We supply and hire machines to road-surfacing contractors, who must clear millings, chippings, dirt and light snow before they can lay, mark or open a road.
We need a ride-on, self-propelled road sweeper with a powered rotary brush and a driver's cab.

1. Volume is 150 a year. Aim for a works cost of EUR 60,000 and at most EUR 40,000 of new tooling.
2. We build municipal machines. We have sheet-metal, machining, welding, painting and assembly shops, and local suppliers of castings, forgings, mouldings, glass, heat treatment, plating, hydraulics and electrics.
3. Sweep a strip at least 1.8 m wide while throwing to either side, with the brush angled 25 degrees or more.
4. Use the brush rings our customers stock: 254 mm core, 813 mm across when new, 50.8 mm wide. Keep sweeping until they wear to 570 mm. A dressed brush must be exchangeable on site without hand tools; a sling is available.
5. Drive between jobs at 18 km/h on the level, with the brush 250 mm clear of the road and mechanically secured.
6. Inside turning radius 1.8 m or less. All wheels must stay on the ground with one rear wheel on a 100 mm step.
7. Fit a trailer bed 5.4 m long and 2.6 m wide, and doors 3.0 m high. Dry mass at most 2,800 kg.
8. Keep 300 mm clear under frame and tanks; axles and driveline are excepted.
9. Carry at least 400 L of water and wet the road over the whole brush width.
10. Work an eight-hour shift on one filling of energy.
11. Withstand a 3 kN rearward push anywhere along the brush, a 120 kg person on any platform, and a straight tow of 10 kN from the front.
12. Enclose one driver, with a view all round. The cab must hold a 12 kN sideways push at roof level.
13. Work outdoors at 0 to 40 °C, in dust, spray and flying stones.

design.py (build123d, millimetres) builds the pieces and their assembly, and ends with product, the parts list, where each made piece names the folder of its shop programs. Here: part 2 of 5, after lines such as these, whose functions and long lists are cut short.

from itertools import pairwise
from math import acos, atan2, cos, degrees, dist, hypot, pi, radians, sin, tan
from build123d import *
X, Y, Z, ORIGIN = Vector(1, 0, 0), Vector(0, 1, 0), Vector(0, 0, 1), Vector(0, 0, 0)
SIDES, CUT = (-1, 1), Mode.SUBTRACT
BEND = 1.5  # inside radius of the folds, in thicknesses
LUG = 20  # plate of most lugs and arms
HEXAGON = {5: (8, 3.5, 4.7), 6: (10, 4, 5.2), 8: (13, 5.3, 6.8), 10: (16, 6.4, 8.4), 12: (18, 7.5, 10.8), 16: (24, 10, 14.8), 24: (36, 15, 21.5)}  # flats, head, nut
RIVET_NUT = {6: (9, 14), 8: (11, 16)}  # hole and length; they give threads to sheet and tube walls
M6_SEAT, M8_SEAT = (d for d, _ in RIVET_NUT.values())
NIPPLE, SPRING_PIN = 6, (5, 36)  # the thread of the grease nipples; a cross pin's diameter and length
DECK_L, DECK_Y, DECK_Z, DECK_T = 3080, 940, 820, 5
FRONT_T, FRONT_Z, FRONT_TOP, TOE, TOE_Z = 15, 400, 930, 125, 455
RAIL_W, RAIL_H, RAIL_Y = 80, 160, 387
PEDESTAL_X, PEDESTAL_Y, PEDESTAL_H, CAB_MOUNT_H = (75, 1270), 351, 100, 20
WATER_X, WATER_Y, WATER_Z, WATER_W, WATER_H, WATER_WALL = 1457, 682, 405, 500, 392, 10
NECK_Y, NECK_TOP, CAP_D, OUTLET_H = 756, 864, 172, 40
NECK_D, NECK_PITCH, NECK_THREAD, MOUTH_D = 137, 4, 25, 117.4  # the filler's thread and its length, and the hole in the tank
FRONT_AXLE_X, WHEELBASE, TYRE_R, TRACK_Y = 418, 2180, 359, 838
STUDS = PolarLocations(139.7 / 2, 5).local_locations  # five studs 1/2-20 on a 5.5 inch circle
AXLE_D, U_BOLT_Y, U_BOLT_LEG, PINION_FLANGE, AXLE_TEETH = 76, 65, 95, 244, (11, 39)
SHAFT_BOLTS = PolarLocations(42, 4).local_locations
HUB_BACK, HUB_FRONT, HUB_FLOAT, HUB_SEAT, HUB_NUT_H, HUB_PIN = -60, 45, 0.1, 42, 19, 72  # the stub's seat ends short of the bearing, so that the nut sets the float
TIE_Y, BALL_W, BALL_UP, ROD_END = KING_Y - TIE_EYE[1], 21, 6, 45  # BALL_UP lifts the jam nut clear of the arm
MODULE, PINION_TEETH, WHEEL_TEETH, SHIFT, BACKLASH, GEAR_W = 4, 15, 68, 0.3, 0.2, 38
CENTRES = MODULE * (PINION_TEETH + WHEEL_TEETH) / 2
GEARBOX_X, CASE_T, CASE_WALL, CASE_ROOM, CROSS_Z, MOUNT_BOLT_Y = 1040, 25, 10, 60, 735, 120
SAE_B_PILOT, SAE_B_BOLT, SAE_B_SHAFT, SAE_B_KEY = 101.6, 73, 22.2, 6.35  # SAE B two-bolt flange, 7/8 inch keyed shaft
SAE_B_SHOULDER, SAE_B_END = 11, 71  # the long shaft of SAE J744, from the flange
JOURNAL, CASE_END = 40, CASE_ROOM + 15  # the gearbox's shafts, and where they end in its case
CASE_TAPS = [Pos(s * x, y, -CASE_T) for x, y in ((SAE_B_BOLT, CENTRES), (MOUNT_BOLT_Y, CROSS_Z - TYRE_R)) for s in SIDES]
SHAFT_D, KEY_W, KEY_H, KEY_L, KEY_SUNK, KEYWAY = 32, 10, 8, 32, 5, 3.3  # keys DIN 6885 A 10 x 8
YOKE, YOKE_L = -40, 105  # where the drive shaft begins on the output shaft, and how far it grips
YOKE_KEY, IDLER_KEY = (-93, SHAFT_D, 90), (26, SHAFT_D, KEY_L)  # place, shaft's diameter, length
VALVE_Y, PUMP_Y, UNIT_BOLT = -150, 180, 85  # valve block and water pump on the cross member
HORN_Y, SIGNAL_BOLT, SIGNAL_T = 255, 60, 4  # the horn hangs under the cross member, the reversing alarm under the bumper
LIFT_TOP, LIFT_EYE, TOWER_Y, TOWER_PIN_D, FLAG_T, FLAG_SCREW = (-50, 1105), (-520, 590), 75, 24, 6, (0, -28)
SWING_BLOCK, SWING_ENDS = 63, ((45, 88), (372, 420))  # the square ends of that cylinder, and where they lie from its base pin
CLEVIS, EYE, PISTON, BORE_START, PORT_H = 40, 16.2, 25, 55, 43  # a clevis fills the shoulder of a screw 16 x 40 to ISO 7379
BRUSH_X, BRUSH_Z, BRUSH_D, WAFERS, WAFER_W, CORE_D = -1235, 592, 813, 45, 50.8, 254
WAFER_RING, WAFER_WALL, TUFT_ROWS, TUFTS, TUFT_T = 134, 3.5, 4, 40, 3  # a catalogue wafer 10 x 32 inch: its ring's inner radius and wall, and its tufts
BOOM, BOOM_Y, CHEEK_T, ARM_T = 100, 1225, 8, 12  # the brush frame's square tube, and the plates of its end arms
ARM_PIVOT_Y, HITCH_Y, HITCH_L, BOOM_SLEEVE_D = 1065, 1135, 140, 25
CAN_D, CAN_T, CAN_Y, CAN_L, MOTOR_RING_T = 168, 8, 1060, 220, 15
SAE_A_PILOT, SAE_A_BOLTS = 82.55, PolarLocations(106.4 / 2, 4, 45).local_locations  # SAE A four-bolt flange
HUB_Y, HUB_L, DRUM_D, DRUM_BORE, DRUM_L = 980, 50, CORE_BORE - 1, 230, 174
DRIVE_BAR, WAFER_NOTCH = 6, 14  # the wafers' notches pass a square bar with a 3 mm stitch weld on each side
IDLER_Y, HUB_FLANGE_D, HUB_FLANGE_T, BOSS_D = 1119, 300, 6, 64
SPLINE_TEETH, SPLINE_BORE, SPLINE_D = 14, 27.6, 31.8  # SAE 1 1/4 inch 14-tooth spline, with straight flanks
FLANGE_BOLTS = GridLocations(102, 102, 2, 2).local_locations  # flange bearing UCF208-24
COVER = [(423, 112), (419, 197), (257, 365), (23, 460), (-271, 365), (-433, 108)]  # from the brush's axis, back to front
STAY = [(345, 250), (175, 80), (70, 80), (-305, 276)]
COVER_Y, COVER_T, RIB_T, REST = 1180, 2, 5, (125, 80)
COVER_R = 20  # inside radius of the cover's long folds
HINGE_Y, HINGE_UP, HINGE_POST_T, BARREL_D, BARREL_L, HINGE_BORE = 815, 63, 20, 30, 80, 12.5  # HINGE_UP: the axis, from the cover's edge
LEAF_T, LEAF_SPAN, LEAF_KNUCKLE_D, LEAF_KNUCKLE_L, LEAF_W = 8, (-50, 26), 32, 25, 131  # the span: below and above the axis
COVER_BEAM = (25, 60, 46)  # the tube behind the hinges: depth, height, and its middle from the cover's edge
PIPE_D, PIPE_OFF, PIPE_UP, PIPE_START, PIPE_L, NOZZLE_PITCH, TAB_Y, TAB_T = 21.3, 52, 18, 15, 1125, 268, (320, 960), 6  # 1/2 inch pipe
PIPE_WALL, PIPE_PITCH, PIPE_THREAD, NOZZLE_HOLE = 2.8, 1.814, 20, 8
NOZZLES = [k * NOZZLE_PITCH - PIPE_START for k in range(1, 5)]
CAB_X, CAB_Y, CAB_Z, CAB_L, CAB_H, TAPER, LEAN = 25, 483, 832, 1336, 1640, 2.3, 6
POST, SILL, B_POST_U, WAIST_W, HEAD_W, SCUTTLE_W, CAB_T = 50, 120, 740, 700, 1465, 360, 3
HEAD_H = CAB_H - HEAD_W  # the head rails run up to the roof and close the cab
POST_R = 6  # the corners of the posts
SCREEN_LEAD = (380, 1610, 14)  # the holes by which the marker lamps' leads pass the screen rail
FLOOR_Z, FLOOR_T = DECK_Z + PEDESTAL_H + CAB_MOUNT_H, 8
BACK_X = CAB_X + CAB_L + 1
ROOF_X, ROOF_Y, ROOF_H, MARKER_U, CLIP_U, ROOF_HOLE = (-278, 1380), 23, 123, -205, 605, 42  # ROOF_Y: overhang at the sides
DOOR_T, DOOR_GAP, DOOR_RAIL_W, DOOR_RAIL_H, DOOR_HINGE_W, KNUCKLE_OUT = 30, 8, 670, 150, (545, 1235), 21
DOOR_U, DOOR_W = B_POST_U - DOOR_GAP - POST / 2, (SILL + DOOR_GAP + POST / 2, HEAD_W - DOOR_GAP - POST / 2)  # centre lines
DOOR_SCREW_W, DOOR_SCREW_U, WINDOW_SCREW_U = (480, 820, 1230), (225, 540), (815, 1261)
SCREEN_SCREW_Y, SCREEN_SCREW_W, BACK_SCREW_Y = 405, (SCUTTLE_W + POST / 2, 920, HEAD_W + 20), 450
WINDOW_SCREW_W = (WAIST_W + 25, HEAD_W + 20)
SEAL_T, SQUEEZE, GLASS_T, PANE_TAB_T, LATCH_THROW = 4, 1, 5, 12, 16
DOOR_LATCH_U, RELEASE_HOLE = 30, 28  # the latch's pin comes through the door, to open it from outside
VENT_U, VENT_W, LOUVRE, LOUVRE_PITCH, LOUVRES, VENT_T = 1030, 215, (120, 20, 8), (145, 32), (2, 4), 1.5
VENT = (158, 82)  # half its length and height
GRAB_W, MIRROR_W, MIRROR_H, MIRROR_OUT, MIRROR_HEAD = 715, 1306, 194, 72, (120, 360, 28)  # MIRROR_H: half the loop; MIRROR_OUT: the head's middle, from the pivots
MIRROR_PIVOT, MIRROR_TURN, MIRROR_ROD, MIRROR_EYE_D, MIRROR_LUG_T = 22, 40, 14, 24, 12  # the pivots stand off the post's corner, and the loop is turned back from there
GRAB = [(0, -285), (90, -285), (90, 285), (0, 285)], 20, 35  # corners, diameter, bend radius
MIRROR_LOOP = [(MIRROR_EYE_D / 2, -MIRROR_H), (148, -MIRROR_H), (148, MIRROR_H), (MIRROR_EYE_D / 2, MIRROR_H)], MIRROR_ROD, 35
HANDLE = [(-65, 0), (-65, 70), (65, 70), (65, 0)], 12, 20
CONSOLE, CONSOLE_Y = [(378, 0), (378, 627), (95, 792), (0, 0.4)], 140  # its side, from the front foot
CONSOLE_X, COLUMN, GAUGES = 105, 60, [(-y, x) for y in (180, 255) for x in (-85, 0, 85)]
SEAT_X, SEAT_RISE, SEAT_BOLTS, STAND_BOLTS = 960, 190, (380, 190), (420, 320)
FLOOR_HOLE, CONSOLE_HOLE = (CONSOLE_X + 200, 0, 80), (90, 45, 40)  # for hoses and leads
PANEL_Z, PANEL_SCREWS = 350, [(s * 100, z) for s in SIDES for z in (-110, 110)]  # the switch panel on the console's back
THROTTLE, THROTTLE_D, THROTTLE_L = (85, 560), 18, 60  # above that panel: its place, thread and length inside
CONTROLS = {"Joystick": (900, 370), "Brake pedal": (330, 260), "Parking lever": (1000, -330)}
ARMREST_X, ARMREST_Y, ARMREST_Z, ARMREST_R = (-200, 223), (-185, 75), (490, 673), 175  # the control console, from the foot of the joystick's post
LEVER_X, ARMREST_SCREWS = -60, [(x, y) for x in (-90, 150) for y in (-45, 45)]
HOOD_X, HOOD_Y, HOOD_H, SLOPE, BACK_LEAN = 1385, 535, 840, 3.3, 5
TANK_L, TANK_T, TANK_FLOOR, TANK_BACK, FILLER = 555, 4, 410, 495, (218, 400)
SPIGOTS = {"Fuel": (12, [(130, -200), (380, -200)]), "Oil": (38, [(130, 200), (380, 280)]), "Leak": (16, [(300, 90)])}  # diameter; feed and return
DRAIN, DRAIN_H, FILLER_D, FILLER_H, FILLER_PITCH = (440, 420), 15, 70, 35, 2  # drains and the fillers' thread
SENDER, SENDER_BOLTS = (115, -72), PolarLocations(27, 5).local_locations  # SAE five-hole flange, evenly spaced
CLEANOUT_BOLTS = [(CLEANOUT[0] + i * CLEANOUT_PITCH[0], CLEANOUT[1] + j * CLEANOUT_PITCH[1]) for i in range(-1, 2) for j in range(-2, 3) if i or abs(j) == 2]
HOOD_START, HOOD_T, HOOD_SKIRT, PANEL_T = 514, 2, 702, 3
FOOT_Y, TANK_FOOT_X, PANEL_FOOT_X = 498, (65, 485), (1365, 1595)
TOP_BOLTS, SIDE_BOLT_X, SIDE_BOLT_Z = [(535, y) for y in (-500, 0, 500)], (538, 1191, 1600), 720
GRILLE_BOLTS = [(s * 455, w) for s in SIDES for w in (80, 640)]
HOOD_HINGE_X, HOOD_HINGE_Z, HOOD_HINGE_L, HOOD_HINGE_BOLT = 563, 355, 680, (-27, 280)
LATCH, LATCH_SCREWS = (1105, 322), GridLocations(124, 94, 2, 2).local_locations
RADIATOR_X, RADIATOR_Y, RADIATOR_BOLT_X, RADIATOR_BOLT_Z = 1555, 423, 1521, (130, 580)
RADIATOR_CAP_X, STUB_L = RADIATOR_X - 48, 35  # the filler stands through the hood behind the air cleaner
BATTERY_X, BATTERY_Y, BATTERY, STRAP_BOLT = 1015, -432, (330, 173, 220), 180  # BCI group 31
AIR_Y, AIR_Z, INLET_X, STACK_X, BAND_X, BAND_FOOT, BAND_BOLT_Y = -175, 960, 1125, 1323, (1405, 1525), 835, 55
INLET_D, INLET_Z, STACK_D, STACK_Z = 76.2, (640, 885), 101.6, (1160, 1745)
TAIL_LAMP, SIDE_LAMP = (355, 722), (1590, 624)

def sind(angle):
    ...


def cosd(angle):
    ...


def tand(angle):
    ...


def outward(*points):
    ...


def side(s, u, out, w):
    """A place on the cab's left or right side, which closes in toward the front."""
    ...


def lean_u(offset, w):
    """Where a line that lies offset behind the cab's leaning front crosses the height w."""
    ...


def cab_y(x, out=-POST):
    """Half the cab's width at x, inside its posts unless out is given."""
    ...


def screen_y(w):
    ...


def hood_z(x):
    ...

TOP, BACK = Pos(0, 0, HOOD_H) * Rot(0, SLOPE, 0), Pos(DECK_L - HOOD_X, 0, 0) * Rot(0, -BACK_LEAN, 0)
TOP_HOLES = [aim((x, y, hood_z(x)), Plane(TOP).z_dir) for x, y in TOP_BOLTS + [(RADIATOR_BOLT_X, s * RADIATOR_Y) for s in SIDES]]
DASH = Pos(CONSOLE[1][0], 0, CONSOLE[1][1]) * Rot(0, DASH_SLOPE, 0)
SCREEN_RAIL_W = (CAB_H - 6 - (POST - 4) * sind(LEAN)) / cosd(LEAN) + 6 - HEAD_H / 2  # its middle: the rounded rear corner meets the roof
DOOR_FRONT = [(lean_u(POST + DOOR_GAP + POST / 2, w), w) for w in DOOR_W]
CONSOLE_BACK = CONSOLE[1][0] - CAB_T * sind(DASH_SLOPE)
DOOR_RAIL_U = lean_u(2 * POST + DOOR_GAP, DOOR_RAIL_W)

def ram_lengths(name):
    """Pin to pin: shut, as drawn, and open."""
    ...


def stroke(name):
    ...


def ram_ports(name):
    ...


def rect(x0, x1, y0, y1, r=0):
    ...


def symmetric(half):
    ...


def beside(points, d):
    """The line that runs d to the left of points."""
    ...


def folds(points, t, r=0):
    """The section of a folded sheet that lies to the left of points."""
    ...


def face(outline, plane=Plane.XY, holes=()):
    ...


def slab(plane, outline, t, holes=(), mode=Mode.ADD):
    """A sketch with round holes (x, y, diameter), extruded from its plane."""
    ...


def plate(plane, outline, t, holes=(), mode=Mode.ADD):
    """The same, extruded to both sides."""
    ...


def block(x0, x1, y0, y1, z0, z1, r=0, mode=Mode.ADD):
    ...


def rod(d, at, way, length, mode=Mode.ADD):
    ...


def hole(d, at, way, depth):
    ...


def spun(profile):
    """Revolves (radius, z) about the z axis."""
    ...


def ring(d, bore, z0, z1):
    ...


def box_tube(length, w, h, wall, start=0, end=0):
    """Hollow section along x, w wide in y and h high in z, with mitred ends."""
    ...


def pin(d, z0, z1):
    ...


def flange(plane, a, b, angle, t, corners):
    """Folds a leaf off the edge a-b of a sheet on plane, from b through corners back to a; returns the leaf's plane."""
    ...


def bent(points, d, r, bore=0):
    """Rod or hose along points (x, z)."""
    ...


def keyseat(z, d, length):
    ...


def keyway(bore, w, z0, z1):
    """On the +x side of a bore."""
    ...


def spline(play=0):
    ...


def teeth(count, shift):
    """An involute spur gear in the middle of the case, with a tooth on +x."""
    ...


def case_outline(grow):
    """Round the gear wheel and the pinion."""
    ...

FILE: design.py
def make_hub_web():
    with BuildPart() as part:
        ring(DRUM_BORE - 0.3, BOSS_D + 0.4, 0, 10)
    return part.part


def make_hub_boss(splined):
    with BuildPart() as part:
        bore, r = (SPLINE_BORE if splined else SHAFT_D) / 2, BOSS_D / 2
        spun([(bore, 0), (r - 1, 0), (r, 1), (r, HUB_L - 1), (r - 1, HUB_L), (bore, HUB_L)])
        if splined:
            slab(Plane.XY, spline(), HUB_L, mode=CUT)
        else:
            keyway(SHAFT_D, KEY_W, 0, HUB_L)
    return part.part


def make_idler_shaft():
    """Runs in two flange bearings, without a universal joint."""
    with BuildPart() as part:
        seat, end = SHAFT_D / 2 - 0.02, BOOM_Y - IDLER_Y + 65
        spun([(0, 1), (seat - 1, 1), (seat, 2), (seat, HUB_L), (19.05, HUB_L), (19.05, end - 1), (18.05, end), (0, end)])
        hole(12, Z, Z, 32)
        keyseat(*IDLER_KEY)
    return part.part


# Brush cover and spray bar
def make_brush_cover():
    with BuildPart() as part:
        plate(Plane.XZ, folds(COVER, COVER_T, COVER_R), 2 * COVER_Y)
    return part.part


def make_cover_rib():
    """The end flange of the cover, with the stay whose foot stands on the arm; the pin only locks it."""
    with BuildPart() as part:
        under = beside(COVER, COVER_T)
        plate(Plane.XZ, [under[0], *[(*p, COVER_R) for p in under[1:-1]], under[-1], *beside(COVER, 42)[::-1]], RIB_T)
        plate(Plane.XZ, rect(REST[0] - 30, REST[0] + 30, BOOM / 2 + CHEEK_T, REST[1] - 10), RIB_T)
        plate(Plane.XZ, beside(STAY, 14) + beside(STAY, -14)[::-1], RIB_T, [(*REST, 11)])
    return part.part


def make_cover_beam():
    """Takes the hinges' load to the ribs."""
    with BuildPart() as part:
        box_tube(2 * (COVER_Y - RIB_T), *COVER_BEAM[:2], 2)
    return part.part


def make_cover_leaf():
    with BuildPart() as part:
        slab(Plane.YZ, rect(-LEAF_W / 2, LEAF_W / 2, *LEAF_SPAN, 3), LEAF_T)
    return part.part


def make_leaf_knuckle():
    with BuildPart() as part:
        ring(LEAF_KNUCKLE_D, HINGE_BORE, -LEAF_KNUCKLE_L, 0)
    return part.part


def make_cover_handle():
    """A loop for the hand; its two feet stand on the cover."""
    with BuildPart() as part:
        slab(Plane.XY, [(0, -71), (0, -55), (-50, -55, 15), (-50, 55, 15), (0, 55), (0, 71), (-64, 71, 25), (-64, -71, 25)], ARM_T)
    return part.part


def make_spray_tab():
    with BuildPart() as part:
        slab(Plane.XY.offset(-PIPE_D / 2 - TAB_T), [(PIPE_OFF, -32), (PIPE_OFF, 32), (-32, 25, 22), (-32, -25, 22)], TAB_T,
             [(s * (PIPE_D / 2 + 3), 0, 6.6) for s in SIDES])
    return part.part


def make_spray_pipe():
    """A hole feeds each nozzle; both ends take 1/2 NPT threads, drawn without their taper."""
    with BuildPart() as part:
        ring(PIPE_D, PIPE_D - 2 * PIPE_WALL, 0, PIPE_L)
        for z in NOZZLES:
            hole(NOZZLE_HOLE, Z * z, X, PIPE_D)
    return part.part


# Cab
def make_front_post():
    with BuildPart() as part:
        box_tube(CAB_H / cosd(LEAN), POST, POST, 3, LEAN, LEAN)
    return part.part


def make_door_post():
    with BuildPart() as part:
        box_tube(HEAD_W - SILL, POST, POST, 3)
    return part.part


def make_rear_post():
    with BuildPart() as part:
        box_tube(CAB_H, POST, POST, 3)
    return part.part


def make_sill():
    with BuildPart() as part:
        box_tube(CAB_L - POST - lean_u(POST, SILL / 2), POST, SILL, 3, -LEAN)
    return part.part


def make_head_rail():
    with BuildPart() as part:
        start = lean_u(POST, HEAD_W + HEAD_H / 2)
        box_tube(CAB_L - POST - start, POST, HEAD_H, 3, -LEAN)
        for u in WINDOW_SCREW_U:
            hole(M6_SEAT, (u - start, -POST / 2, WINDOW_SCREW_W[1] - HEAD_W - HEAD_H / 2), Y, POST)
    return part.part


def make_waist_rail():
    with BuildPart() as part:
        box_tube(CAB_L - B_POST_U - 2 * POST, POST, POST, 3)
        for u in WINDOW_SCREW_U:
            hole(M6_SEAT, (u - B_POST_U - POST, -POST / 2, 0), Y, 3)
    return part.part


def make_cross_rail(half, height, screw_y, face_z, line=0, wiper=False):
    """Across the cab, with holes for the pane's rivet nuts in the wall at face_z, line above its middle."""
    with BuildPart() as part:
        box_tube(2 * half, height, POST, 3, -TAPER, TAPER)
        for s in SIDES:
            hole(M6_SEAT, (half + s * screw_y, line, face_z * POST / 2), -face_z * Z, 3)
            if wiper:
                hole(M6_SEAT, (half + s * 60, line, POST / 2), -Z, 3)
                hole(SCREEN_LEAD[2], (half + s * SCREEN_LEAD[0], SCREEN_LEAD[1] - SCREEN_RAIL_W, POST / 2), -Z, POST)
        if wiper:
            hole(12, (half, line, POST / 2), -Z, POST)
    return part.part


def make_scuttle_rail():
    return make_cross_rail(screen_y(SCUTTLE_W + POST), POST, SCREEN_SCREW_Y, -1)


def make_screen_rail():
    return make_cross_rail(screen_y(SCREEN_RAIL_W + HEAD_H / 2), HEAD_H, SCREEN_SCREW_Y, -1, SCREEN_SCREW_W[2] - SCREEN_RAIL_W, wiper=True)


def make_rear_waist_rail():
    return make_cross_rail(cab_y(BACK_X - POST / 2), POST, BACK_SCREW_Y, 1)


def make_rear_head_rail():
    return make_cross_rail(cab_y(BACK_X - POST / 2), HEAD_H, BACK_SCREW_Y, 1, WINDOW_SCREW_W[1] - HEAD_W - HEAD_H / 2)


def make_pane_tab(reach=DOOR_GAP + POST / 2):
    with BuildPart() as part:
        slab(Plane.XY, [(reach, -20), (reach, 20), (-18, 20, 15), (-18, -20, 15)], PANE_TAB_T, [(0, 0, 6)])
    return part.part


def make_screen_tab():
    return make_pane_tab(screen_y(SCREEN_SCREW_W[1] + 20) - 0.8 - SCREEN_SCREW_Y)

def make_cab_floor():
    with BuildPart() as part:
        holes = [(x, s * PEDESTAL_Y, 17.5) for x in PEDESTAL_X for s in SIDES]
        holes += [(SEAT_X + p.position.X, p.position.Y, 8) for p in GridLocations(*STAND_BOLTS, 2, 2).local_locations]
        holes += [(x + s * 55, y, 8) for x, y in CONTROLS.values() for s in SIDES] + [FLOOR_HOLE]
        slab(Plane.XY, [(x, s * cab_y(x)) for x, s in ((15, -1), (BACK_X - 3, -1), (BACK_X - 3, 1), (15, 1))], FLOOR_T, holes)
    return part.part


def make_cab_front_panel():
    with BuildPart() as part:
        foot = (FLOOR_Z + FLOOR_T - CAB_Z - 8 * sind(LEAN)) / cosd(LEAN)
        slab(Plane.YZ, symmetric([(screen_y(w) - 0.8, w - SCUTTLE_W) for w in (foot, SCUTTLE_W)]), CAB_T)
    return part.part


def make_cab_back_panel():
    with BuildPart() as part:
        half = cab_y(BACK_X - 10)
        slab(Plane.YZ, rect(-half, half, 0, CAB_Z + WAIST_W - FLOOR_Z - FLOOR_T), CAB_T)
    return part.part


def make_cab_side_panel():
    with BuildPart() as part:
        plate(Plane.XZ, rect(B_POST_U + POST - VENT_U, CAB_L - POST - VENT_U, SILL - VENT_W, WAIST_W - VENT_W), CAB_T)
        plate(Plane.XZ, rect(-140, 140, -66, 66, 10), CAB_T, mode=CUT)
    return part.part


def make_vent():
    with BuildPart() as part:
        l, w, h = LOUVRE
        with BuildPart(mode=Mode.PRIVATE) as hood:
            plate(Plane.XZ, symmetric([(l / 2, 0), (l / 2 - h, h)]), w)
            plate(Plane.YZ, [(-w / 2, 0), (w / 2, 0), (-w / 2, h)], l, mode=Mode.INTERSECT)
        block(-VENT[0], VENT[0], -VENT[1], VENT[1], 0, VENT_T)
        for z, mode in ((VENT_T, Mode.ADD), (0, CUT)):
            with Locations((0, 0, z)), GridLocations(*LOUVRE_PITCH, *LOUVRES):
                add(hood.part, mode=mode)
    return part.part


def make_roof():
    """From the underside of its sheet; the peak folds back under."""
    with BuildPart() as part:
        set_back, foot = (BEND + 1) * CAB_T, CAB_T - ROOF_H
        front, back = ROOF_X[0], ROOF_X[1] - set_back
        edge = [(x, cab_y(x, ROOF_Y - set_back)) for x in (front, back)]
        slab(Plane.XY, [(x, -y) for x, y in edge] + edge[::-1], CAB_T)
        for s in SIDES:
            a, b = [(x, s * cab_y(x, ROOF_Y - set_back), 0) for x in (front + 6, back - 6)]
            flange(Plane.XY, *[a, b][::s], -90, CAB_T, [(front + 112, s * cab_y(front + 112, ROOF_Y), foot), (b[0], b[1], foot)][::-s])
            for u in (MARKER_U, CLIP_U):
                hole(M6_SEAT, side(s, u, ROOF_Y, CAB_H - ROOF_HOLE).position - Z * (CAB_Z + CAB_H), Vector(sind(TAPER), -s * cosd(TAPER)), CAB_T + 1)
        y = edge[1][1] - 6
        flange(Plane.XY, (back, y, 0), (back, -y, 0), -90, CAB_T, [(back, -y, foot), (back, y, foot)])
        y = edge[0][1] - 6
        flange(Plane.XY, (front, -y, 0), (front, y, 0), -135, CAB_T, [(front + 105, y, foot), (front + 105, -y, foot)])
    return part.part

def make_roof_clip():
    with BuildPart() as part:
        plate(Plane.YZ, folds([(-75, 0), (0, 0), (0, -72)], 5), 25)
        hole(6.6, (0, 0, -CAB_T - ROOF_HOLE), Y, 5)
    return part.part


def make_grab_rail():
    with BuildPart() as part:
        bent(*GRAB)
    return part.part


def make_mirror_loop():
    with BuildPart() as part:
        bent(*MIRROR_LOOP)
        for s in SIDES:
            hole(6.6, (MIRROR_OUT, 0, s * (MIRROR_H - MIRROR_ROD)), s * Z, 2 * MIRROR_ROD)
    return part.part


def make_mirror_eye():
    """Welded to the loop's end; its bolt clamps it to the lug."""
    with BuildPart() as part:
        ring(MIRROR_EYE_D, 8.5, 0, MIRROR_ROD)
    return part.part


def make_mirror_lug():
    """Its notch sits on the post's corner."""
    with BuildPart() as part:
        r, apex = MIRROR_EYE_D / 2 + 2, POST_R * (2 ** 0.5 - 1) - MIRROR_PIVOT
        slab(Plane.XY, [(apex, 0), (apex - 10, -10), (apex - 10, -r), (r, -r, r - 1), (r, r, r - 1), (apex - 10, r), (apex - 10, 10)], MIRROR_LUG_T, [(0, 0, 8)])
    return part.part


def make_door_front_stile():
    with BuildPart() as part:
        box_tube(dist(*DOOR_FRONT), DOOR_T, POST, 3, LEAN / 2 - 45, LEAN / 2 + 45)
        for w in DOOR_SCREW_W:
            hole(M6_SEAT, ((w - DOOR_W[0]) / cosd(LEAN), -DOOR_T / 2, 0), Y, 3)
    return part.part


def make_door_rear_stile():
    with BuildPart() as part:
        box_tube(DOOR_W[1] - DOOR_W[0], DOOR_T, POST, 3, 45, -45)
        for w in DOOR_SCREW_W:
            hole(M6_SEAT, (w - DOOR_W[0], -DOOR_T / 2, 0), Y, 3)
    return part.part


def make_door_bottom_rail():
    with BuildPart() as part:
        box_tube(DOOR_U - DOOR_FRONT[0][0], DOOR_T, POST, 3, 45 - LEAN / 2, -45)
        for u in DOOR_SCREW_U:
            hole(M6_SEAT, (u - DOOR_FRONT[0][0], -DOOR_T / 2, 0), Y, 3)
    return part.part


def make_door_top_rail():
    with BuildPart() as part:
        box_tube(DOOR_U - DOOR_FRONT[1][0], DOOR_T, POST, 3, -45 - LEAN / 2, 45)
    return part.part


def make_door_mid_rail():
    with BuildPart() as part:
        box_tube(DOOR_U - POST / 2 - DOOR_RAIL_U, DOOR_T, DOOR_RAIL_H, 3, -LEAN)
        for s in SIDES:
            hole(M6_SEAT, (DOOR_LATCH_U, DOOR_T / 2, s * 38), -Y, 3)
        hole(RELEASE_HOLE, (DOOR_LATCH_U + LATCH_THROW / 2, -DOOR_T / 2, 0), Y, DOOR_T)
    return part.part


def make_door_handle():
    with BuildPart() as part:
        bent(*HANDLE)
    return part.part


def make_console_front():
    with BuildPart() as part:
        plate(Plane.XZ, folds(CONSOLE[1:], CAB_T), 2 * CONSOLE_Y)
        for x, y, d in [(-COLUMN, 0, 60)] + [(-COLUMN, s * 50, M6_SEAT) for s in SIDES] + [(x, y, 52.5) for x, y in GAUGES]:
            hole(d, (DASH * Pos(x, y, 0)).position, -Plane(DASH).z_dir, CAB_T)
    return part.part


def make_console_side():
    with BuildPart() as part:
        under = beside(CONSOLE[1:], CAB_T)
        plate(Plane.XZ, [(under[0][0], 0), under[0], (*under[1], BEND * CAB_T), (under[2][0], 0)], CAB_T, [CONSOLE_HOLE])
    return part.part


def make_console_back():
    """The opening behind the switch panel gives room for a hand to reach gauges, leads and hoses."""
    with BuildPart() as part:
        slab(Plane.YZ.offset(CONSOLE_BACK - CAB_T), rect(CAB_T - CONSOLE_Y, CONSOLE_Y - CAB_T, 0, CONSOLE[1][1] - 3), CAB_T,
             [(y, PANEL_Z + z, M6_SEAT) for y, z in PANEL_SCREWS] + [(*THROTTLE, THROTTLE_D + 0.5)])
        slab(Plane.YZ.offset(CONSOLE_BACK - CAB_T), rect(-80, 80, PANEL_Z - 130, PANEL_Z + 130, 15), CAB_T, mode=CUT)
    return part.part


def make_seat_stand():
    with BuildPart() as part:
        plate(Plane.YZ, folds(symmetric([(-185, 0), (-126, 0), (-126, SEAT_RISE - 4)]), 4), 490)
        for p in GridLocations(*STAND_BOLTS, 2, 2).local_locations:
            hole(9, p.position, Z, 4)
        for p in GridLocations(*SEAT_BOLTS, 2, 2).local_locations:
            hole(M8_SEAT, p.position + Z * SEAT_RISE, -Z, 4)
    return part.part


def make_control_console():
    """Folded over the joystick unit as an armrest; its sides sweep up at both ends."""
    with BuildPart() as part:
        (front, rear), (left, right), (low, top) = ARMREST_X, ARMREST_Y, ARMREST_Z
        slab(Plane.YZ.offset(front), folds([(right, low), (right, top), (left, top), (left, low)], CAB_T), rear - front)
        plate(Plane.XZ, [(front, top), (front, low, ARMREST_R), (rear, low, ARMREST_R), (rear, top)], 2 * (right - left), [(0, low + 20, 16)], Mode.INTERSECT)
        for x, y, d in [(LEVER_X, 0, 50)] + [(x, y, 6.6) for x, y in ARMREST_SCREWS]:
            hole(d, (x, y, top), -Z, CAB_T)
    return part.part


# Fuel and oil tank, hood and intake
def cleanout(grow):
    """The line through the clean-out's bolts, grown."""
    (x0, y0), (x1, y1) = CLEANOUT_BOLTS[0], CLEANOUT_BOLTS[-1]
    return rect(x0 - grow, x1 + grow, y0 - grow, y1 + grow, 20)


def make_tank_shell():
    with BuildPart() as part:
        set_back, top = (BEND + 1) * TANK_T, Plane(TOP).offset(-TANK_T)
        slab(top, rect(0, TANK_L, set_back - HOOD_Y, HOOD_Y - set_back), TANK_T, [(FILLER[0], -FILLER[1], 60), (*SENDER, 38)]
             + [(SENDER[0] + p.position.X, SENDER[1] + p.position.Y, 5) for p in SENDER_BOLTS] + [(*p, 6) for p in CLEANOUT_BOLTS])
        slab(top, cleanout(-22), TANK_T, mode=CUT)
        for s in SIDES:
            edge = [top.from_local_coords((x, s * (HOOD_Y - set_back))) for x in (0, TANK_L)]
            foot = [(x, s * (FOOT_Y - 25), set_back) for x in (0, TANK_L)]
            wall = flange(top, *edge[::s], -90, TANK_T, foot[::-s])
            flange(wall, *foot[::s], -90, TANK_T, foot[::-s])
            for x in TANK_FOOT_X:
                hole(9, (x, s * FOOT_Y, 0), Z, TANK_T)
            hole(M8_SEAT, (SIDE_BOLT_X[0], s * HOOD_Y, SIDE_BOLT_Z), -s * Y, TANK_T)
            for k in SIDES:
                hole(M6_SEAT, (HOOD_HINGE_X + HOOD_HINGE_BOLT[0], s * HOOD_Y, HOOD_HINGE_Z + k * HOOD_HINGE_BOLT[1]), -s * Y, TANK_T)
        for p in TOP_HOLES[:3]:
            hole(M8_SEAT, p.position, -top.z_dir, TANK_T)
    return part.part


def make_cleanout_cover():
    """Over the oil's side, on a liquid gasket."""
    with BuildPart() as part:
        slab(Plane.XY, cleanout(15), TANK_T, [(*FILLER, 60)] + [(*p, 6.6) for p in CLEANOUT_BOLTS])
    return part.part


def make_tank_tub(s):
    """Floor and ends of one chamber, from the divider to the shell's side."""
    with BuildPart() as part:
        half, roof = HOOD_Y - TANK_T, TANK_T / cosd(SLOPE)
        section = folds([(8, hood_z(12) - roof), (8, TANK_FLOOR), (TANK_BACK, TANK_FLOOR), (TANK_BACK, hood_z(TANK_BACK) - roof)], TANK_T)
        plate(Plane.XZ.offset(-s * (half + TANK_T / 2) / 2), section, half - TANK_T / 2)
        for x in (12, TANK_BACK):
            slab(Plane.YZ.offset(x - TANK_T), [(s * half, hood_z(x) - roof - 6), (s * half, HOOD_H), (s * (half - 6), HOOD_H), (s * (half - 6), hood_z(x) - roof)], TANK_T, mode=CUT)
        for d, places in [*SPIGOTS.values(), (13, [(DRAIN[0], s * DRAIN[1])])]:
            for x, y in places:
                hole(d + 0.3, (x, y, TANK_FLOOR), Z, TANK_T)
    return part.part


def make_tank_divider():
    """Fuel lies to its left, hydraulic oil to its right. It is welded under the shell first, and stands proud of both tubs, which are welded to it from outside."""
    with BuildPart() as part:
        x0, x1, floor, roof = 0, TANK_BACK + 8, TANK_FLOOR - 8, TANK_T / cosd(SLOPE)
        plate(Plane.XZ, [(x0, floor, 12), (x1, floor, 12), (x1, hood_z(x1) - roof), (x0, hood_z(x0) - roof)], TANK_T)
    return part.part


def make_filler_neck():
    """Its top is threaded M70 x 2."""
    with BuildPart() as part:
        r = FILLER_D / 2
        spun([(27, 0), (r, 0), (r, FILLER_H - 1.5), (r - 1.5, FILLER_H), (27, FILLER_H)])
    return part.part


def make_drain_boss():
    with BuildPart() as part:
        ring(30, 12, 0, DRAIN_H)
    return part.part


def make_spigot(d):
    with BuildPart() as part:
        ring(d, d - 4, -TANK_T, 45)
    return part.part


def make_hood_top():
    with BuildPart() as part:
        top, r, fold = Plane(TOP), BEND * HOOD_T, 90 - SLOPE - BACK_LEAN
        corner = (DECK_L - HOOD_X - HOOD_H * tand(BACK_LEAN)) / (1 - tand(SLOPE) * tand(BACK_LEAN))
        end, half = corner / cosd(SLOPE) - r * tand(fold / 2), HOOD_Y - r
        slab(top, rect(HOOD_START, end, -half, half), HOOD_T, [(INLET_X / cosd(SLOPE), AIR_Y, 135), (RADIATOR_CAP_X / cosd(SLOPE), 0, 90)])
        for s in SIDES:
            edge = [top.from_local_coords((x, s * half)) for x in (HOOD_START, end - 4)]
            flange(top, *edge[::s], -90, HOOD_T, [(p.X, 0, HOOD_SKIRT) for p in edge][::-s])
            for x in SIDE_BOLT_X:
                hole(9, (x, s * HOOD_Y, SIDE_BOLT_Z), s * Y, HOOD_T)
        edge = [top.from_local_coords((end, s * (half - 4))) for s in (1, -1)]
        flange(top, *edge, -fold, HOOD_T, [(p.X + 7, p.Y, HOOD_SKIRT) for p in edge[::-1]])
        for p in TOP_HOLES:
            hole(9, p.position, top.z_dir, HOOD_T)
        for s in SIDES:
            hole(9, (BACK * Pos(0, s * TAIL_LAMP[0], TAIL_LAMP[1])).position, Plane(BACK).x_dir, HOOD_T)
    return part.part


def make_rear_panel(s):
    with BuildPart() as part:
        set_back, wall = (BEND + 1) * PANEL_T, Plane.XZ.offset(HOOD_Y - PANEL_T)
        low, high, bend_low = [(BACK * Pos(-set_back, -425, w)).position for w in ((set_back + set_back * sind(BACK_LEAN)) / cosd(BACK_LEAN), 740, 20)]
        slab(wall, [(1255, low.Z), (low.X, low.Z), (high.X, high.Z), (1170, high.Z)], PANEL_T,
             [(x, SIDE_BOLT_Z, M8_SEAT) for x in SIDE_BOLT_X[1:]] + [(*SIDE_LAMP, 11)] * (s < 0))
        slab(wall, rect(LATCH[0] + 68, 1255, LATCH[1] - 40, LATCH[1] + 40, 5), PANEL_T)  # the latch's striker
        flange(wall, high, bend_low, -90, PANEL_T, [bend_low, high])
        foot = [(x, 22 - FOOT_Y, low.Z) for x in (1660, 1300)]
        flange(wall, *foot, -90, PANEL_T, foot[::-1])
        for x in PANEL_FOOT_X:
            hole(9, (x, -FOOT_Y, -1), Z, PANEL_T + 2)
        for y, w in GRILLE_BOLTS[:2]:
            hole(M8_SEAT, (BACK * Pos(0, y, w)).position, -Plane(BACK).x_dir, PANEL_T)
        if s > 0:
            mirror(about=Plane.XZ, mode=Mode.REPLACE)
    return part.part


def make_grille():
    with BuildPart() as part:
        with BuildSketch(Plane.YZ):
            add(face(rect(-480, 480, 10, 695, 20), holes=[(y, w, 9) for y, w in GRILLE_BOLTS]))
            with Locations((0, 420)), GridLocations(56, 92, 11, 5):
                Polygon((24, 0), (0, 40), (-24, 0), (0, -40), mode=CUT)
            with Locations((0, 420)), GridLocations(56, 92, 10, 4):
                Polygon((24, 0), (0, 40), (-24, 0), (0, -40), mode=CUT)
        extrude(amount=HOOD_T)
    return part.part


def make_hood_door():
    with BuildPart() as part:
        plate(Plane.XZ, [(HOOD_HINGE_X + 8, 15), (1286, 15, 15), (1210, HOOD_SKIRT - 4, 15), (HOOD_HINGE_X + 8, HOOD_SKIRT - 4)], HOOD_T,
              [(LATCH[0] + p.position.X, LATCH[1] + p.position.Y, 3.3) for p in LATCH_SCREWS])
        plate(Plane.XZ, rect(LATCH[0] - 77, LATCH[0] + 56, LATCH[1] - 41, LATCH[1] + 41, 3), HOOD_T, mode=CUT)
    return part.part


def make_radiator_mount():
    with BuildPart() as part:
        back, front = RADIATOR_X + 4, RADIATOR_BOLT_X - 25
        plate(Plane.XZ, folds([(front, 0), (back, 0), (back, hood_z(back)), (front, hood_z(front))], 4), 100)
        hole(M8_SEAT, (RADIATOR_BOLT_X, 0, hood_z(RADIATOR_BOLT_X)), -Plane(TOP).z_dir, 4)
        for s, z in zip(SIDES, RADIATOR_BOLT_Z):
            hole(9, (RADIATOR_BOLT_X, s * (RADIATOR_Y - RAIL_Y), 0), Z, 4)
            hole(M8_SEAT, (RADIATOR_X, 0, z), X, 4)
    return part.part


def make_engine_pad():
    """Welded on over the rail, and tapped for the isolator's stud."""
    with BuildPart() as part:
        slab(Plane.XY, rect(-42, 42, -36, 36, 8), LUG, [(0, 0, 12)])
    return part.part


def make_battery_frame():
    with BuildPart() as part:
        l, w, _ = BATTERY
        slab(Plane.XY, rect(-STRAP_BOLT - 15, STRAP_BOLT + 15, -w / 2 - 15, w / 2 + 15, 10), FRONT_T, [(s * STRAP_BOLT, 0, 8) for s in SIDES])
        block(-l / 2 - 0.5, l / 2 + 0.5, -w / 2 - 0.5, w / 2 + 0.5, 0, FRONT_T, 8, CUT)
    return part.part


def make_battery_bar():
    with BuildPart() as part:
        slab(Plane.XY, rect(-STRAP_BOLT - 15, STRAP_BOLT + 15, -20, 20, 5), 5, [(s * STRAP_BOLT, 0, 9) for s in SIDES])
    return part.part


def make_cleaner_mount():
    """From its top, midway between the bands."""
    with BuildPart() as part:
        x0, x1, mid = BAND_X[0] - 20, BAND_X[1] + 20, sum(BAND_X) / 2
        plate(Plane.YZ, folds([(85, -90), (85, 0), (-85, 0), (-85, -90)], 4), x1 - x0)
        plate(Plane.XZ, [(x - mid, hood_z(x) + HOOD_T / cosd(SLOPE) - BAND_FOOT) for x in (x0, x1)] + [(x1 - mid, 0), (x0 - mid, 0)], 200, mode=Mode.INTERSECT)
        for x in BAND_X:
            for s in SIDES:
                hole(M8_SEAT, (x - mid, s * BAND_BOLT_Y, 0), -Z, 4)
    return part.part


def make_inlet_pipe():
    with BuildPart() as part:
        ring(INLET_D, INLET_D - 3.2, 0, INLET_Z[1] - INLET_Z[0])
    return part.part


def make_stack():
    with BuildPart() as part:
        ring(STACK_D, STACK_D - 3.2, 0, STACK_Z[1] - STACK_Z[0])
    return part.part


# Bought: fasteners
def make_bolt(d, length):
    with BuildPart() as part:
        with BuildSketch():
            RegularPolygon(HEXAGON[d][0] / 2, 6, major_radius=False)
        extrude(amount=HEXAGON[d][1])
        rod(d, ORIGIN, -Z, length)
    return part.part

def make_nut(d, locking):
    with BuildPart() as part:
        with BuildSketch():
            RegularPolygon(HEXAGON[d][0] / 2, 6, major_radius=False)
        extrude(amount=HEXAGON[d][2])
        if locking:
            rod(0.9 * HEXAGON[d][0], Z * HEXAGON[d][2], Z, 0.3 * d)
        hole(d, ORIGIN, Z, 2 * d)
    return part.part


def make_slotted_nut():
    with BuildPart() as part:
        with BuildSketch():
            RegularPolygon(HEXAGON[24][0] / 2, 6, major_radius=False)
            Circle(12, mode=CUT)
        extrude(amount=HUB_NUT_H)
        ring(34, 24, HUB_NUT_H, 27)
        with Locations(Z * 24), PolarLocations(0, 3):
            Box(40, 5.5, 10, mode=CUT)
    return part.part


def make_throttle_nut():
    with BuildPart() as part:
        with BuildSketch():
            RegularPolygon(27 / 2, 6, major_radius=False)
            Circle(THROTTLE_D / 2, mode=CUT)
        extrude(amount=9)
    return part.part


def make_shoulder_screw():
    with BuildPart() as part:
        spun([(0, -CLEVIS - 18), (6, -CLEVIS - 18), (6, -CLEVIS), (8, -CLEVIS), (8, 0), (12, 0), (12, 11), (0, 11)])
        with BuildSketch(Plane.XY.offset(11)):
            RegularPolygon(4, 6, major_radius=False)
        extrude(amount=-6, mode=CUT)
    return part.part


def make_spring_pin():
    with BuildPart() as part:
        d, length = SPRING_PIN
        ring(d + 0.04, d - 2, -length / 2, length / 2)
    return part.part


def make_nipple():
    with BuildPart() as part:
        with BuildSketch():
            RegularPolygon(3.5, 6, major_radius=False)
        extrude(amount=3)
        spun([(0, -4.5), (NIPPLE / 2, -4.5), (NIPPLE / 2, 0), (2.2, 0), (2.2, 6), (3.25, 7.5), (2, 10), (0, 10)])
    return part.part


def make_washer(bore, d, t):
    with BuildPart() as part:
        ring(d, bore, 0, t)
    return part.part


def make_shoulder_washer(bore, d, t, collar_d, collar):
    with BuildPart() as part:
        ring(d, bore, 0, t)
        ring(collar_d, bore, t, t + collar)
    return part.part


def make_pad(length, w, t):
    with BuildPart() as part:
        block(-length / 2, length / 2, -w / 2, w / 2, 0, t)
    return part.part


def make_button_screw(d, length, head, height):
    with BuildPart() as part:
        spun([(0, -length), (d / 2, -length), (d / 2, 0), (head / 2, 0), (head / 2, height, height * 0.8), (0, height)])
        with BuildSketch(Plane.XY.offset(height)):
            RegularPolygon(d / 3, 6, major_radius=False)
        extrude(amount=-height * 0.6, mode=CUT)
    return part.part


def make_u_bolt(d, round_d, leg):
    with BuildPart() as part:
        r = (round_d + d) / 2
        with BuildSketch(Plane.XY):
            with Locations((r, 0)):
                Circle(d / 2)
        revolve(axis=Axis.Y, revolution_arc=180)
        for s in SIDES:
            rod(d, (s * r, 0, 0), Z, leg)
    return part.part


def make_key(length):
    with BuildPart() as part:
        with BuildSketch(Plane.YZ):
            SlotOverall(length, KEY_W, rotation=90)
        extrude(amount=KEY_H)
    return part.part


def make_rivet_nut(d):
    """Without the bulge that setting raises behind the wall."""
    with BuildPart() as part:
        seat, length = RIVET_NUT[d]
        ring(seat, d, -length, 0)
        hole(d + 0.5, ORIGIN, -Z, length - 1.25 * d)
    return part.part


def make_rest_pin():
    """Without the wire bail that keeps it in."""
    with BuildPart() as part:
        spun([(0, -20), (4, -20), (5, -18), (5, 0), (9, 0), (9, 6), (0, 6)])
    return part.part

def make_hitch_pin():
    """Without the spring clip under its tip."""
    with BuildPart() as part:
        bent([(0, -20), (0, 51), (52, 51)], 16, 20)
        spun([(0, -HITCH_L), (5, -HITCH_L), (8, 8 - HITCH_L), (8, 0), (13, 0), (13, 4), (0, 4)])
    return part.part


# Bought: running gear, about the wheel's face with z outward
def make_tyre():
    with BuildPart() as part:
        crown = [(TYRE_R + dz, z + dy) for z in (-52, -18, 18, 52) for dz, dy in ((0, -4), (-7, -3), (-7, 3), (0, 4))]
        wall = [(190, 76), (209, 76), (216, 96, 10), (280, 115, 120), (338, 106, 20), (TYRE_R, 84, 20)]
        spun([(r, -z, *k) for r, z, *k in wall] + crown + wall[::-1])
        with PolarLocations(TYRE_R - 4, 48), Locations((0, 0, -90), (0, 0, 90)):
            Box(26, 6, 68, mode=CUT)
    return part.part


def make_rim():
    with BuildPart() as part:
        barrel = [(208, -88), (208, -76), (190, -76), (190, -40), (170, -28), (170, 30), (182, 42), (182, 52), (190, 56), (190, 76), (208, 76), (208, 88)]
        inner = [(200, 88), (198, 81), (185, 81), (185, 60), (177, 55), (177, 45), (165, 33), (165, 12), (150, 14), (135, 30), (115, 30), (98, 6), (45, 6),
                 (45, 0), (101, 0), (118, 24), (132, 24), (147, 8), (165, 5), (165, -31), (185, -43), (185, -81), (198, -81), (200, -88)]
        spun(barrel + inner)
        for p in STUDS:
            hole(14, p.position, Z, 6)
    return part.part


def make_wheel_nut():
    with BuildPart() as part:
        with BuildSketch():
            RegularPolygon(10.3, 6, major_radius=False)
        extrude(amount=18)
        hole(12.7, ORIGIN, Z, 18)
    return part.part


def make_wheel_hub():
    with BuildPart() as part:
        spun([(22.55, HUB_BACK), (43, HUB_BACK), (43, -12), (88, -12), (88, 0), (44, 0), (40, 60), (31, 60), (31, HUB_FRONT), (20.05, HUB_FRONT), (20.05, 0.5), (22.55, 0.5)])
        for p in STUDS:
            rod(12.7, p.position, Z, 32)
    return part.part


def make_hub_cap():
    with BuildPart() as part:
        spun([(29, 50), (31.02, 50), (31.02, 60), (34, 60), (34, 63), (31, 63), (31, 88, 6), (0, 88), (0, 86), (29, 86, 4)])
    return part.part


def make_axle_housing():
    with BuildPart() as part:
        rod(AXLE_D, -Y * 735, Y, 1470)
        Sphere(115)
        rod(105, ORIGIN, X, PINION_FLANGE - 13)
        for s in SIDES:
            block(-35, 35, s * RAIL_Y - 45, s * RAIL_Y + 45, 0, WATER_Z - TYRE_R)
            rod(290, Y * s * 735, s * Y, 10)
        hole(32, -Y * 750, Y, 1500)
        Sphere(108, mode=CUT)
        hole(32, ORIGIN, X, PINION_FLANGE)
        hole(50, X * 120, X, 21)
    return part.part


def make_axle_shafts():
    with BuildPart() as part:
        rod(31.9, -Y * TRACK_Y, Y, 2 * TRACK_Y)
        rod(192, -Y * 30, -Y, 10)
        with Locations(Plane.XZ.offset(25.5)), PolarLocations(88, AXLE_TEETH[1], 180 / AXLE_TEETH[1]):
            Box(12, 6, 10)
        for s, wheel in zip(SIDES, outward((0, TRACK_Y, 0))):
            rod(280, Y * s * 745.5, s * Y, TRACK_Y - 745.5)
            rod(88, Y * s * TRACK_Y, s * Y, 10)
            for p in STUDS:
                rod(12.7, (wheel * p).position, s * Y, 32)
    return part.part


def make_axle_pinion():
    with BuildPart() as part:
        spun([(0, 80), (19, 80), (19, 98), (15.95, 98), (15.95, 120.5), (24, 120.5), (24, 140.5), (15.95, 140.5), (15.95, PINION_FLANGE - 12),
              (55, PINION_FLANGE - 12), (55, PINION_FLANGE), (0, PINION_FLANGE)])
        with Locations(Z * 88), PolarLocations(23, AXLE_TEETH[0], 90):
            Box(12, 5, 12)
        for p in SHAFT_BOLTS:
            hole(10, p.position + Z * PINION_FLANGE, -Z, 12)
    return part.part


def make_drive_shaft():
    with BuildPart() as part:
        end = GEARBOX_X + YOKE - FRONT_AXLE_X - PINION_FLANGE
        spun([(0, 0), (55, 0), (55, 10), (25, 10), (25, 45), (40, 55), (40, 95), (24, 105), (24, end - 130), (40, end - 120), (40, end - 65), (30, end - 55), (30, end), (0, end)])
        hole(SHAFT_D, Z * end, -Z, YOKE_L + 2)
        keyway(SHAFT_D, KEY_W, end - YOKE_L, end)
        for p in SHAFT_BOLTS:
            hole(11, p.position, Z, 10)
    return part.part


def make_gearbox():
    """z runs back from the inside of its front wall; the flange takes the motor and hangs on the cross member."""
    with BuildPart() as part:
        extrude(Pos(0, 0, -CASE_WALL) * case_outline(CASE_WALL), CASE_ROOM + 2 * CASE_WALL, dir=Z)
        fillet(part.edges().filter_by(Axis.Z, reverse=True), CASE_WALL)
        top = CROSS_Z - TYRE_R + 35
        slab(Plane.XY.offset(-CASE_T), symmetric([(100, CENTRES - 70, 30), (100, top - 110, 30), (MOUNT_BOLT_Y + 25, top - 70, 20), (MOUNT_BOLT_Y + 25, top, 15)]), CASE_T)
        for y in (0, CENTRES):
            rod(95, (0, y, -CASE_T), Z, CASE_ROOM + 2 * CASE_T)
            hole(JOURNAL + 0.1, (0, y, -CASE_T), Z, CASE_T + CASE_END + 1)
        rod(20, (0, CENTRES + 60, CASE_ROOM / 2), Y, 35)  # the breather, and the level and drain plugs
        for x, y in ((90, 0), (0, -120)):
            rod(22, (x, y, CASE_ROOM), Z, CASE_WALL + 8)
        extrude(case_outline(0), CASE_ROOM, dir=Z, mode=CUT)
        hole(SAE_B_PILOT, (0, CENTRES, -CASE_T), Z, SAE_B_SHOULDER)
        for p in CASE_TAPS:
            hole(12, p.position, Z, CASE_T - 2)
    return part.part


def make_pinion():
    """Its keyed bore takes the motor's shaft."""
    with BuildPart() as part:
        mouth = SAE_B_SHOULDER + 1 - CASE_T
        teeth(PINION_TEETH, SHIFT)
        rod(JOURNAL + 8, Z * 0.1, Z, CASE_ROOM - 0.2)
        rod(JOURNAL, Z * mouth, Z, CASE_END - mouth)
        hole(SAE_B_SHAFT, Z * mouth, Z, SAE_B_END - SAE_B_SHOULDER)
        keyway(SAE_B_SHAFT, SAE_B_KEY, mouth, SAE_B_END - CASE_T)
    return part.part


def make_output_shaft():
    """With its gear wheel."""
    with BuildPart() as part:
        teeth(WHEEL_TEETH, -SHIFT)
        rod(JOURNAL + 8, Z * 0.1, Z, CASE_ROOM - 0.2)
        rod(JOURNAL, Z * YOKE, Z, CASE_END - YOKE)
        pin(SHAFT_D, YOKE - YOKE_L, 0)
        keyseat(*YOKE_KEY)
    return part.part


def make_travel_motor():
    with BuildPart() as part:
        block(-92, 92, -60, 60, -16, 0, 45)
        block(-55, 55, -55, 55, -220, -16, 20)
        rod(SAE_B_PILOT - 0.1, ORIGIN, Z, 10)
        hole(25.1, Z * 10, -Z, 70)
        hole(40, -Z * 40, -Z, 21)
        for s in SIDES:
            hole(13.5, (s * SAE_B_BOLT, 0, 0), -Z, 16)
    return part.part


def make_travel_motor_shaft():
    with BuildPart() as part:
        r = SAE_B_SHAFT / 2 - 0.01
        spun([(0, -60.5), (19, -60.5), (19, -40.5), (12.5, -40.5), (12.5, SAE_B_SHOULDER), (r, SAE_B_SHOULDER), (r, SAE_B_END - 1), (r - 1, SAE_B_END), (0, SAE_B_END)])
        block(0, SAE_B_SHAFT / 2 + 3, -SAE_B_KEY / 2, SAE_B_KEY / 2, SAE_B_SHOULDER + 4, SAE_B_END - 3)
    return part.part


def make_rod_end():
    with BuildPart() as part:
        ring(42, 0, -7.5, 7.5)
        rod(16, X * 19, X, 47)
        Sphere(14.3, mode=CUT)
    return part.part


def make_rod_end_ball():
    with BuildPart() as part:
        Sphere(14.25)
        block(-20, 20, -20, 20, -BALL_W / 2, BALL_W / 2, mode=Mode.INTERSECT)
        hole(16.1, -Z * 15, Z, 30)
    return part.part


# Bought: cylinders, along x from the base pin, and other hydraulics
def make_barrel(name, rod_d, gland=25):
    with BuildPart() as part:
        room = stroke(name) + PISTON
        if name == "Lift":
            rod(48, -Z * (TOWER_Y - LUG / 2 - 1), Z, 2 * TOWER_Y - LUG - 2)
            rod(44, ORIGIN, X, 52)
            rod(26, (ram_ports(name)[0], PORT_H, 0), Y, 12)  # the breather
            rod(7, ORIGIN, Y, 33)  # its grease nipple
        else:
            block(-20, 52, -CLEVIS / 2, CLEVIS / 2, -CLEVIS / 2, CLEVIS / 2, 6)
            block(-25, 38, -25, 25, -LUG / 2 - 0.5, LUG / 2 + 0.5, mode=CUT)
        rod(60.3, X * 50, X, BORE_START + room + gland - 50)
        for x in ram_ports(name):
            rod(20, X * x, Y, PORT_H)
        hole(TOWER_PIN_D + 0.5 if name == "Lift" else EYE, -Z * 80, Z, 160)
        hole(50.8, X * BORE_START, X, room)
        hole(rod_d + 0.1, X * BORE_START, X, room + gland)
    return part.part


def make_swing_barrel():
    """Each end has a plugged port on top and an elbow underneath."""
    with BuildPart() as part:
        half, (start, _), (_, end) = SWING_BLOCK / 2, *SWING_ENDS
        plate(Plane.XY, [(start, -CLEVIS / 2), (start, CLEVIS / 2), (-20, CLEVIS / 2, 19), (-20, -CLEVIS / 2, 19)], CLEVIS, [(0, 0, EYE)])
        block(-25, 38, -25, 25, -LUG / 2 - 0.5, LUG / 2 + 0.5, mode=CUT)
        rod(60.3, X * start, X, end - start)
        for x0, x1 in SWING_ENDS:
            slab(Plane.YZ.offset(x0), rect(-half, half, -half, half, 6), x1 - x0)
            rod(18, ((x0 + x1) / 2, 0, half), Z, 3)
            rod(20, ((x0 + x1) / 2, 0, -half), -Z, 22)
        hole(50.8, X * BORE_START, X, stroke("Swing") + PISTON)
        hole(25.1, X * BORE_START, X, end)
    return part.part


def make_piston_rod(name, rod_d):
    with BuildPart() as part:
        length = ram_lengths(name)[0] - BORE_START
        block(-55, 20, -CLEVIS / 2, CLEVIS / 2, -CLEVIS / 2, CLEVIS / 2, 12)
        block(-38, 25, -25, 25, -LUG / 2 - 0.5, LUG / 2 + 0.5, mode=CUT)
        rod(rod_d, -X * 50, -X, length - 50)
        rod(50.7, -X * length, X, PISTON)
        hole(EYE, -Z * 30, Z, 60)
    return part.part


def make_brush_motor():
    with BuildPart() as part:
        block(-52, 52, -52, 52, 0, 20, 14)
        rod(95, Z * 20, Z, 110)
        rod(SAE_A_PILOT, ORIGIN, -Z, 10)
        hole(35.1, -Z * 10, Z, 70)
        hole(50, Z * 40, Z, 21)
        for p in SAE_A_BOLTS:
            hole(10, p.position, Z, 19)
    return part.part


def make_brush_motor_shaft():
    with BuildPart() as part:
        tip = HUB_Y + 1 - CAN_Y
        spun([(0, 60.5), (24, 60.5), (24, 40.5), (17.5, 40.5), (17.5, tip + HUB_L - 1), (0, tip + HUB_L - 1)])
        slab(Plane.XY.offset(tip), spline(0.1), HUB_L - 1)
        hole(12, Z * tip, Z, 30)
    return part.part


def make_flange_bearing():
    with BuildPart() as part:
        block(-65, 65, -65, 65, 0, 15, 14)
        spun([(0, 15), (50, 15), (46, 36), (0, 36)])
        hole(53, ORIGIN, Z, 36)
        hole(66, Z * 14, Z, 14)
        for p in FLANGE_BOLTS:
            hole(14, p.position, Z, 15)
    return part.part


def make_flange_bearing_ring():
    with BuildPart() as part:
        spun([(19.05, 2), (26.4, 2), (26.4, 14.05), (32.95, 14.05), (32.95, 27.95), (26.4, 27.95), (26.4, 51), (19.05, 51)])
        hole(8, Z * 44, X, 30)
    return part.part


def make_valve_block():
    with BuildPart() as part:
        block(-40, 40, -100, 100, 0, 8, 5)
        block(-40, 40, -70, 70, 8, 85, 5)
        for y in (-45, 0, 45):
            rod(34, (0, y, 85), Z, 50)
        rod(28, (40, 0, 68), X, 45)  # the knob that sets how much of the floating head the lift cylinder carries
        for s in SIDES:
            hole(9, Y * s * UNIT_BOLT, Z, 8)
    return part.part


def make_water_pump():
    with BuildPart() as part:
        block(-40, 40, -100, 100, 0, 8, 5)
        block(-30, 30, -40, 40, 8, 30)
        rod(90, (0, -70, 65), Y, 140)
        for s in SIDES:
            hole(9, Y * s * UNIT_BOLT, Z, 8)
    return part.part


def make_sounder(horn):
    """From its foot, with the mouth on +x."""
    with BuildPart() as part:
        slab(Plane.XY, rect(-25, 25, -75, 75, 5), SIGNAL_T, [(0, s * SIGNAL_BOLT, 9) for s in SIDES])
        if horn:
            block(-20, 0, -15, 15, SIGNAL_T, 20)
            rod(80, (-20, 0, 50), X, 40)
        else:
            block(-20, 20, -42, 42, SIGNAL_T, 80, 5)
        hole(50, (20, 0, 50), -X, 8)
    return part.part


# Bought: brush and water
def make_wafer():
    with BuildPart() as part:
        ring(2 * (WAFER_RING + WAFER_WALL), 2 * WAFER_RING, -WAFER_W / 2, WAFER_W / 2)
        ring(2 * WAFER_RING, CORE_D + 1, -1, 1)
        block(-WAFER_RING + 0.5, WAFER_RING - 0.5, -WAFER_NOTCH / 2, WAFER_NOTCH / 2, -2, 2, mode=CUT)
        row = WAFER_W / TUFT_ROWS
        for k in range(TUFT_ROWS):
            z = k * row - WAFER_W / 2
            with BuildPart(mode=Mode.PRIVATE) as tuft:
                plate(Plane.XZ, [(WAFER_RING + 1, z / 2), (BRUSH_D / 2, z + 0.1), (BRUSH_D / 2, z + row - 0.1), (WAFER_RING + 1, (z + row) / 2)], TUFT_T)
            with PolarLocations(0, TUFTS, 360 * k / TUFT_ROWS / TUFTS):
                add(tuft.part)
    return part.part


def make_tank_neck():
    """From its rim; its flange is spin-welded to the tank."""
    with BuildPart() as part:
        r, lip, foot = NECK_D / 2, MOUTH_D / 2 - 0.2, WATER_Z + WATER_H - NECK_TOP
        spun([(60, 0), (r, 0), (r, foot + 6, 4), (82, foot + 6), (82, foot), (lip, foot), (lip, foot - 8), (lip - 4, foot - 8), (lip - 4, foot), (60, foot + 8)])
    return part.part
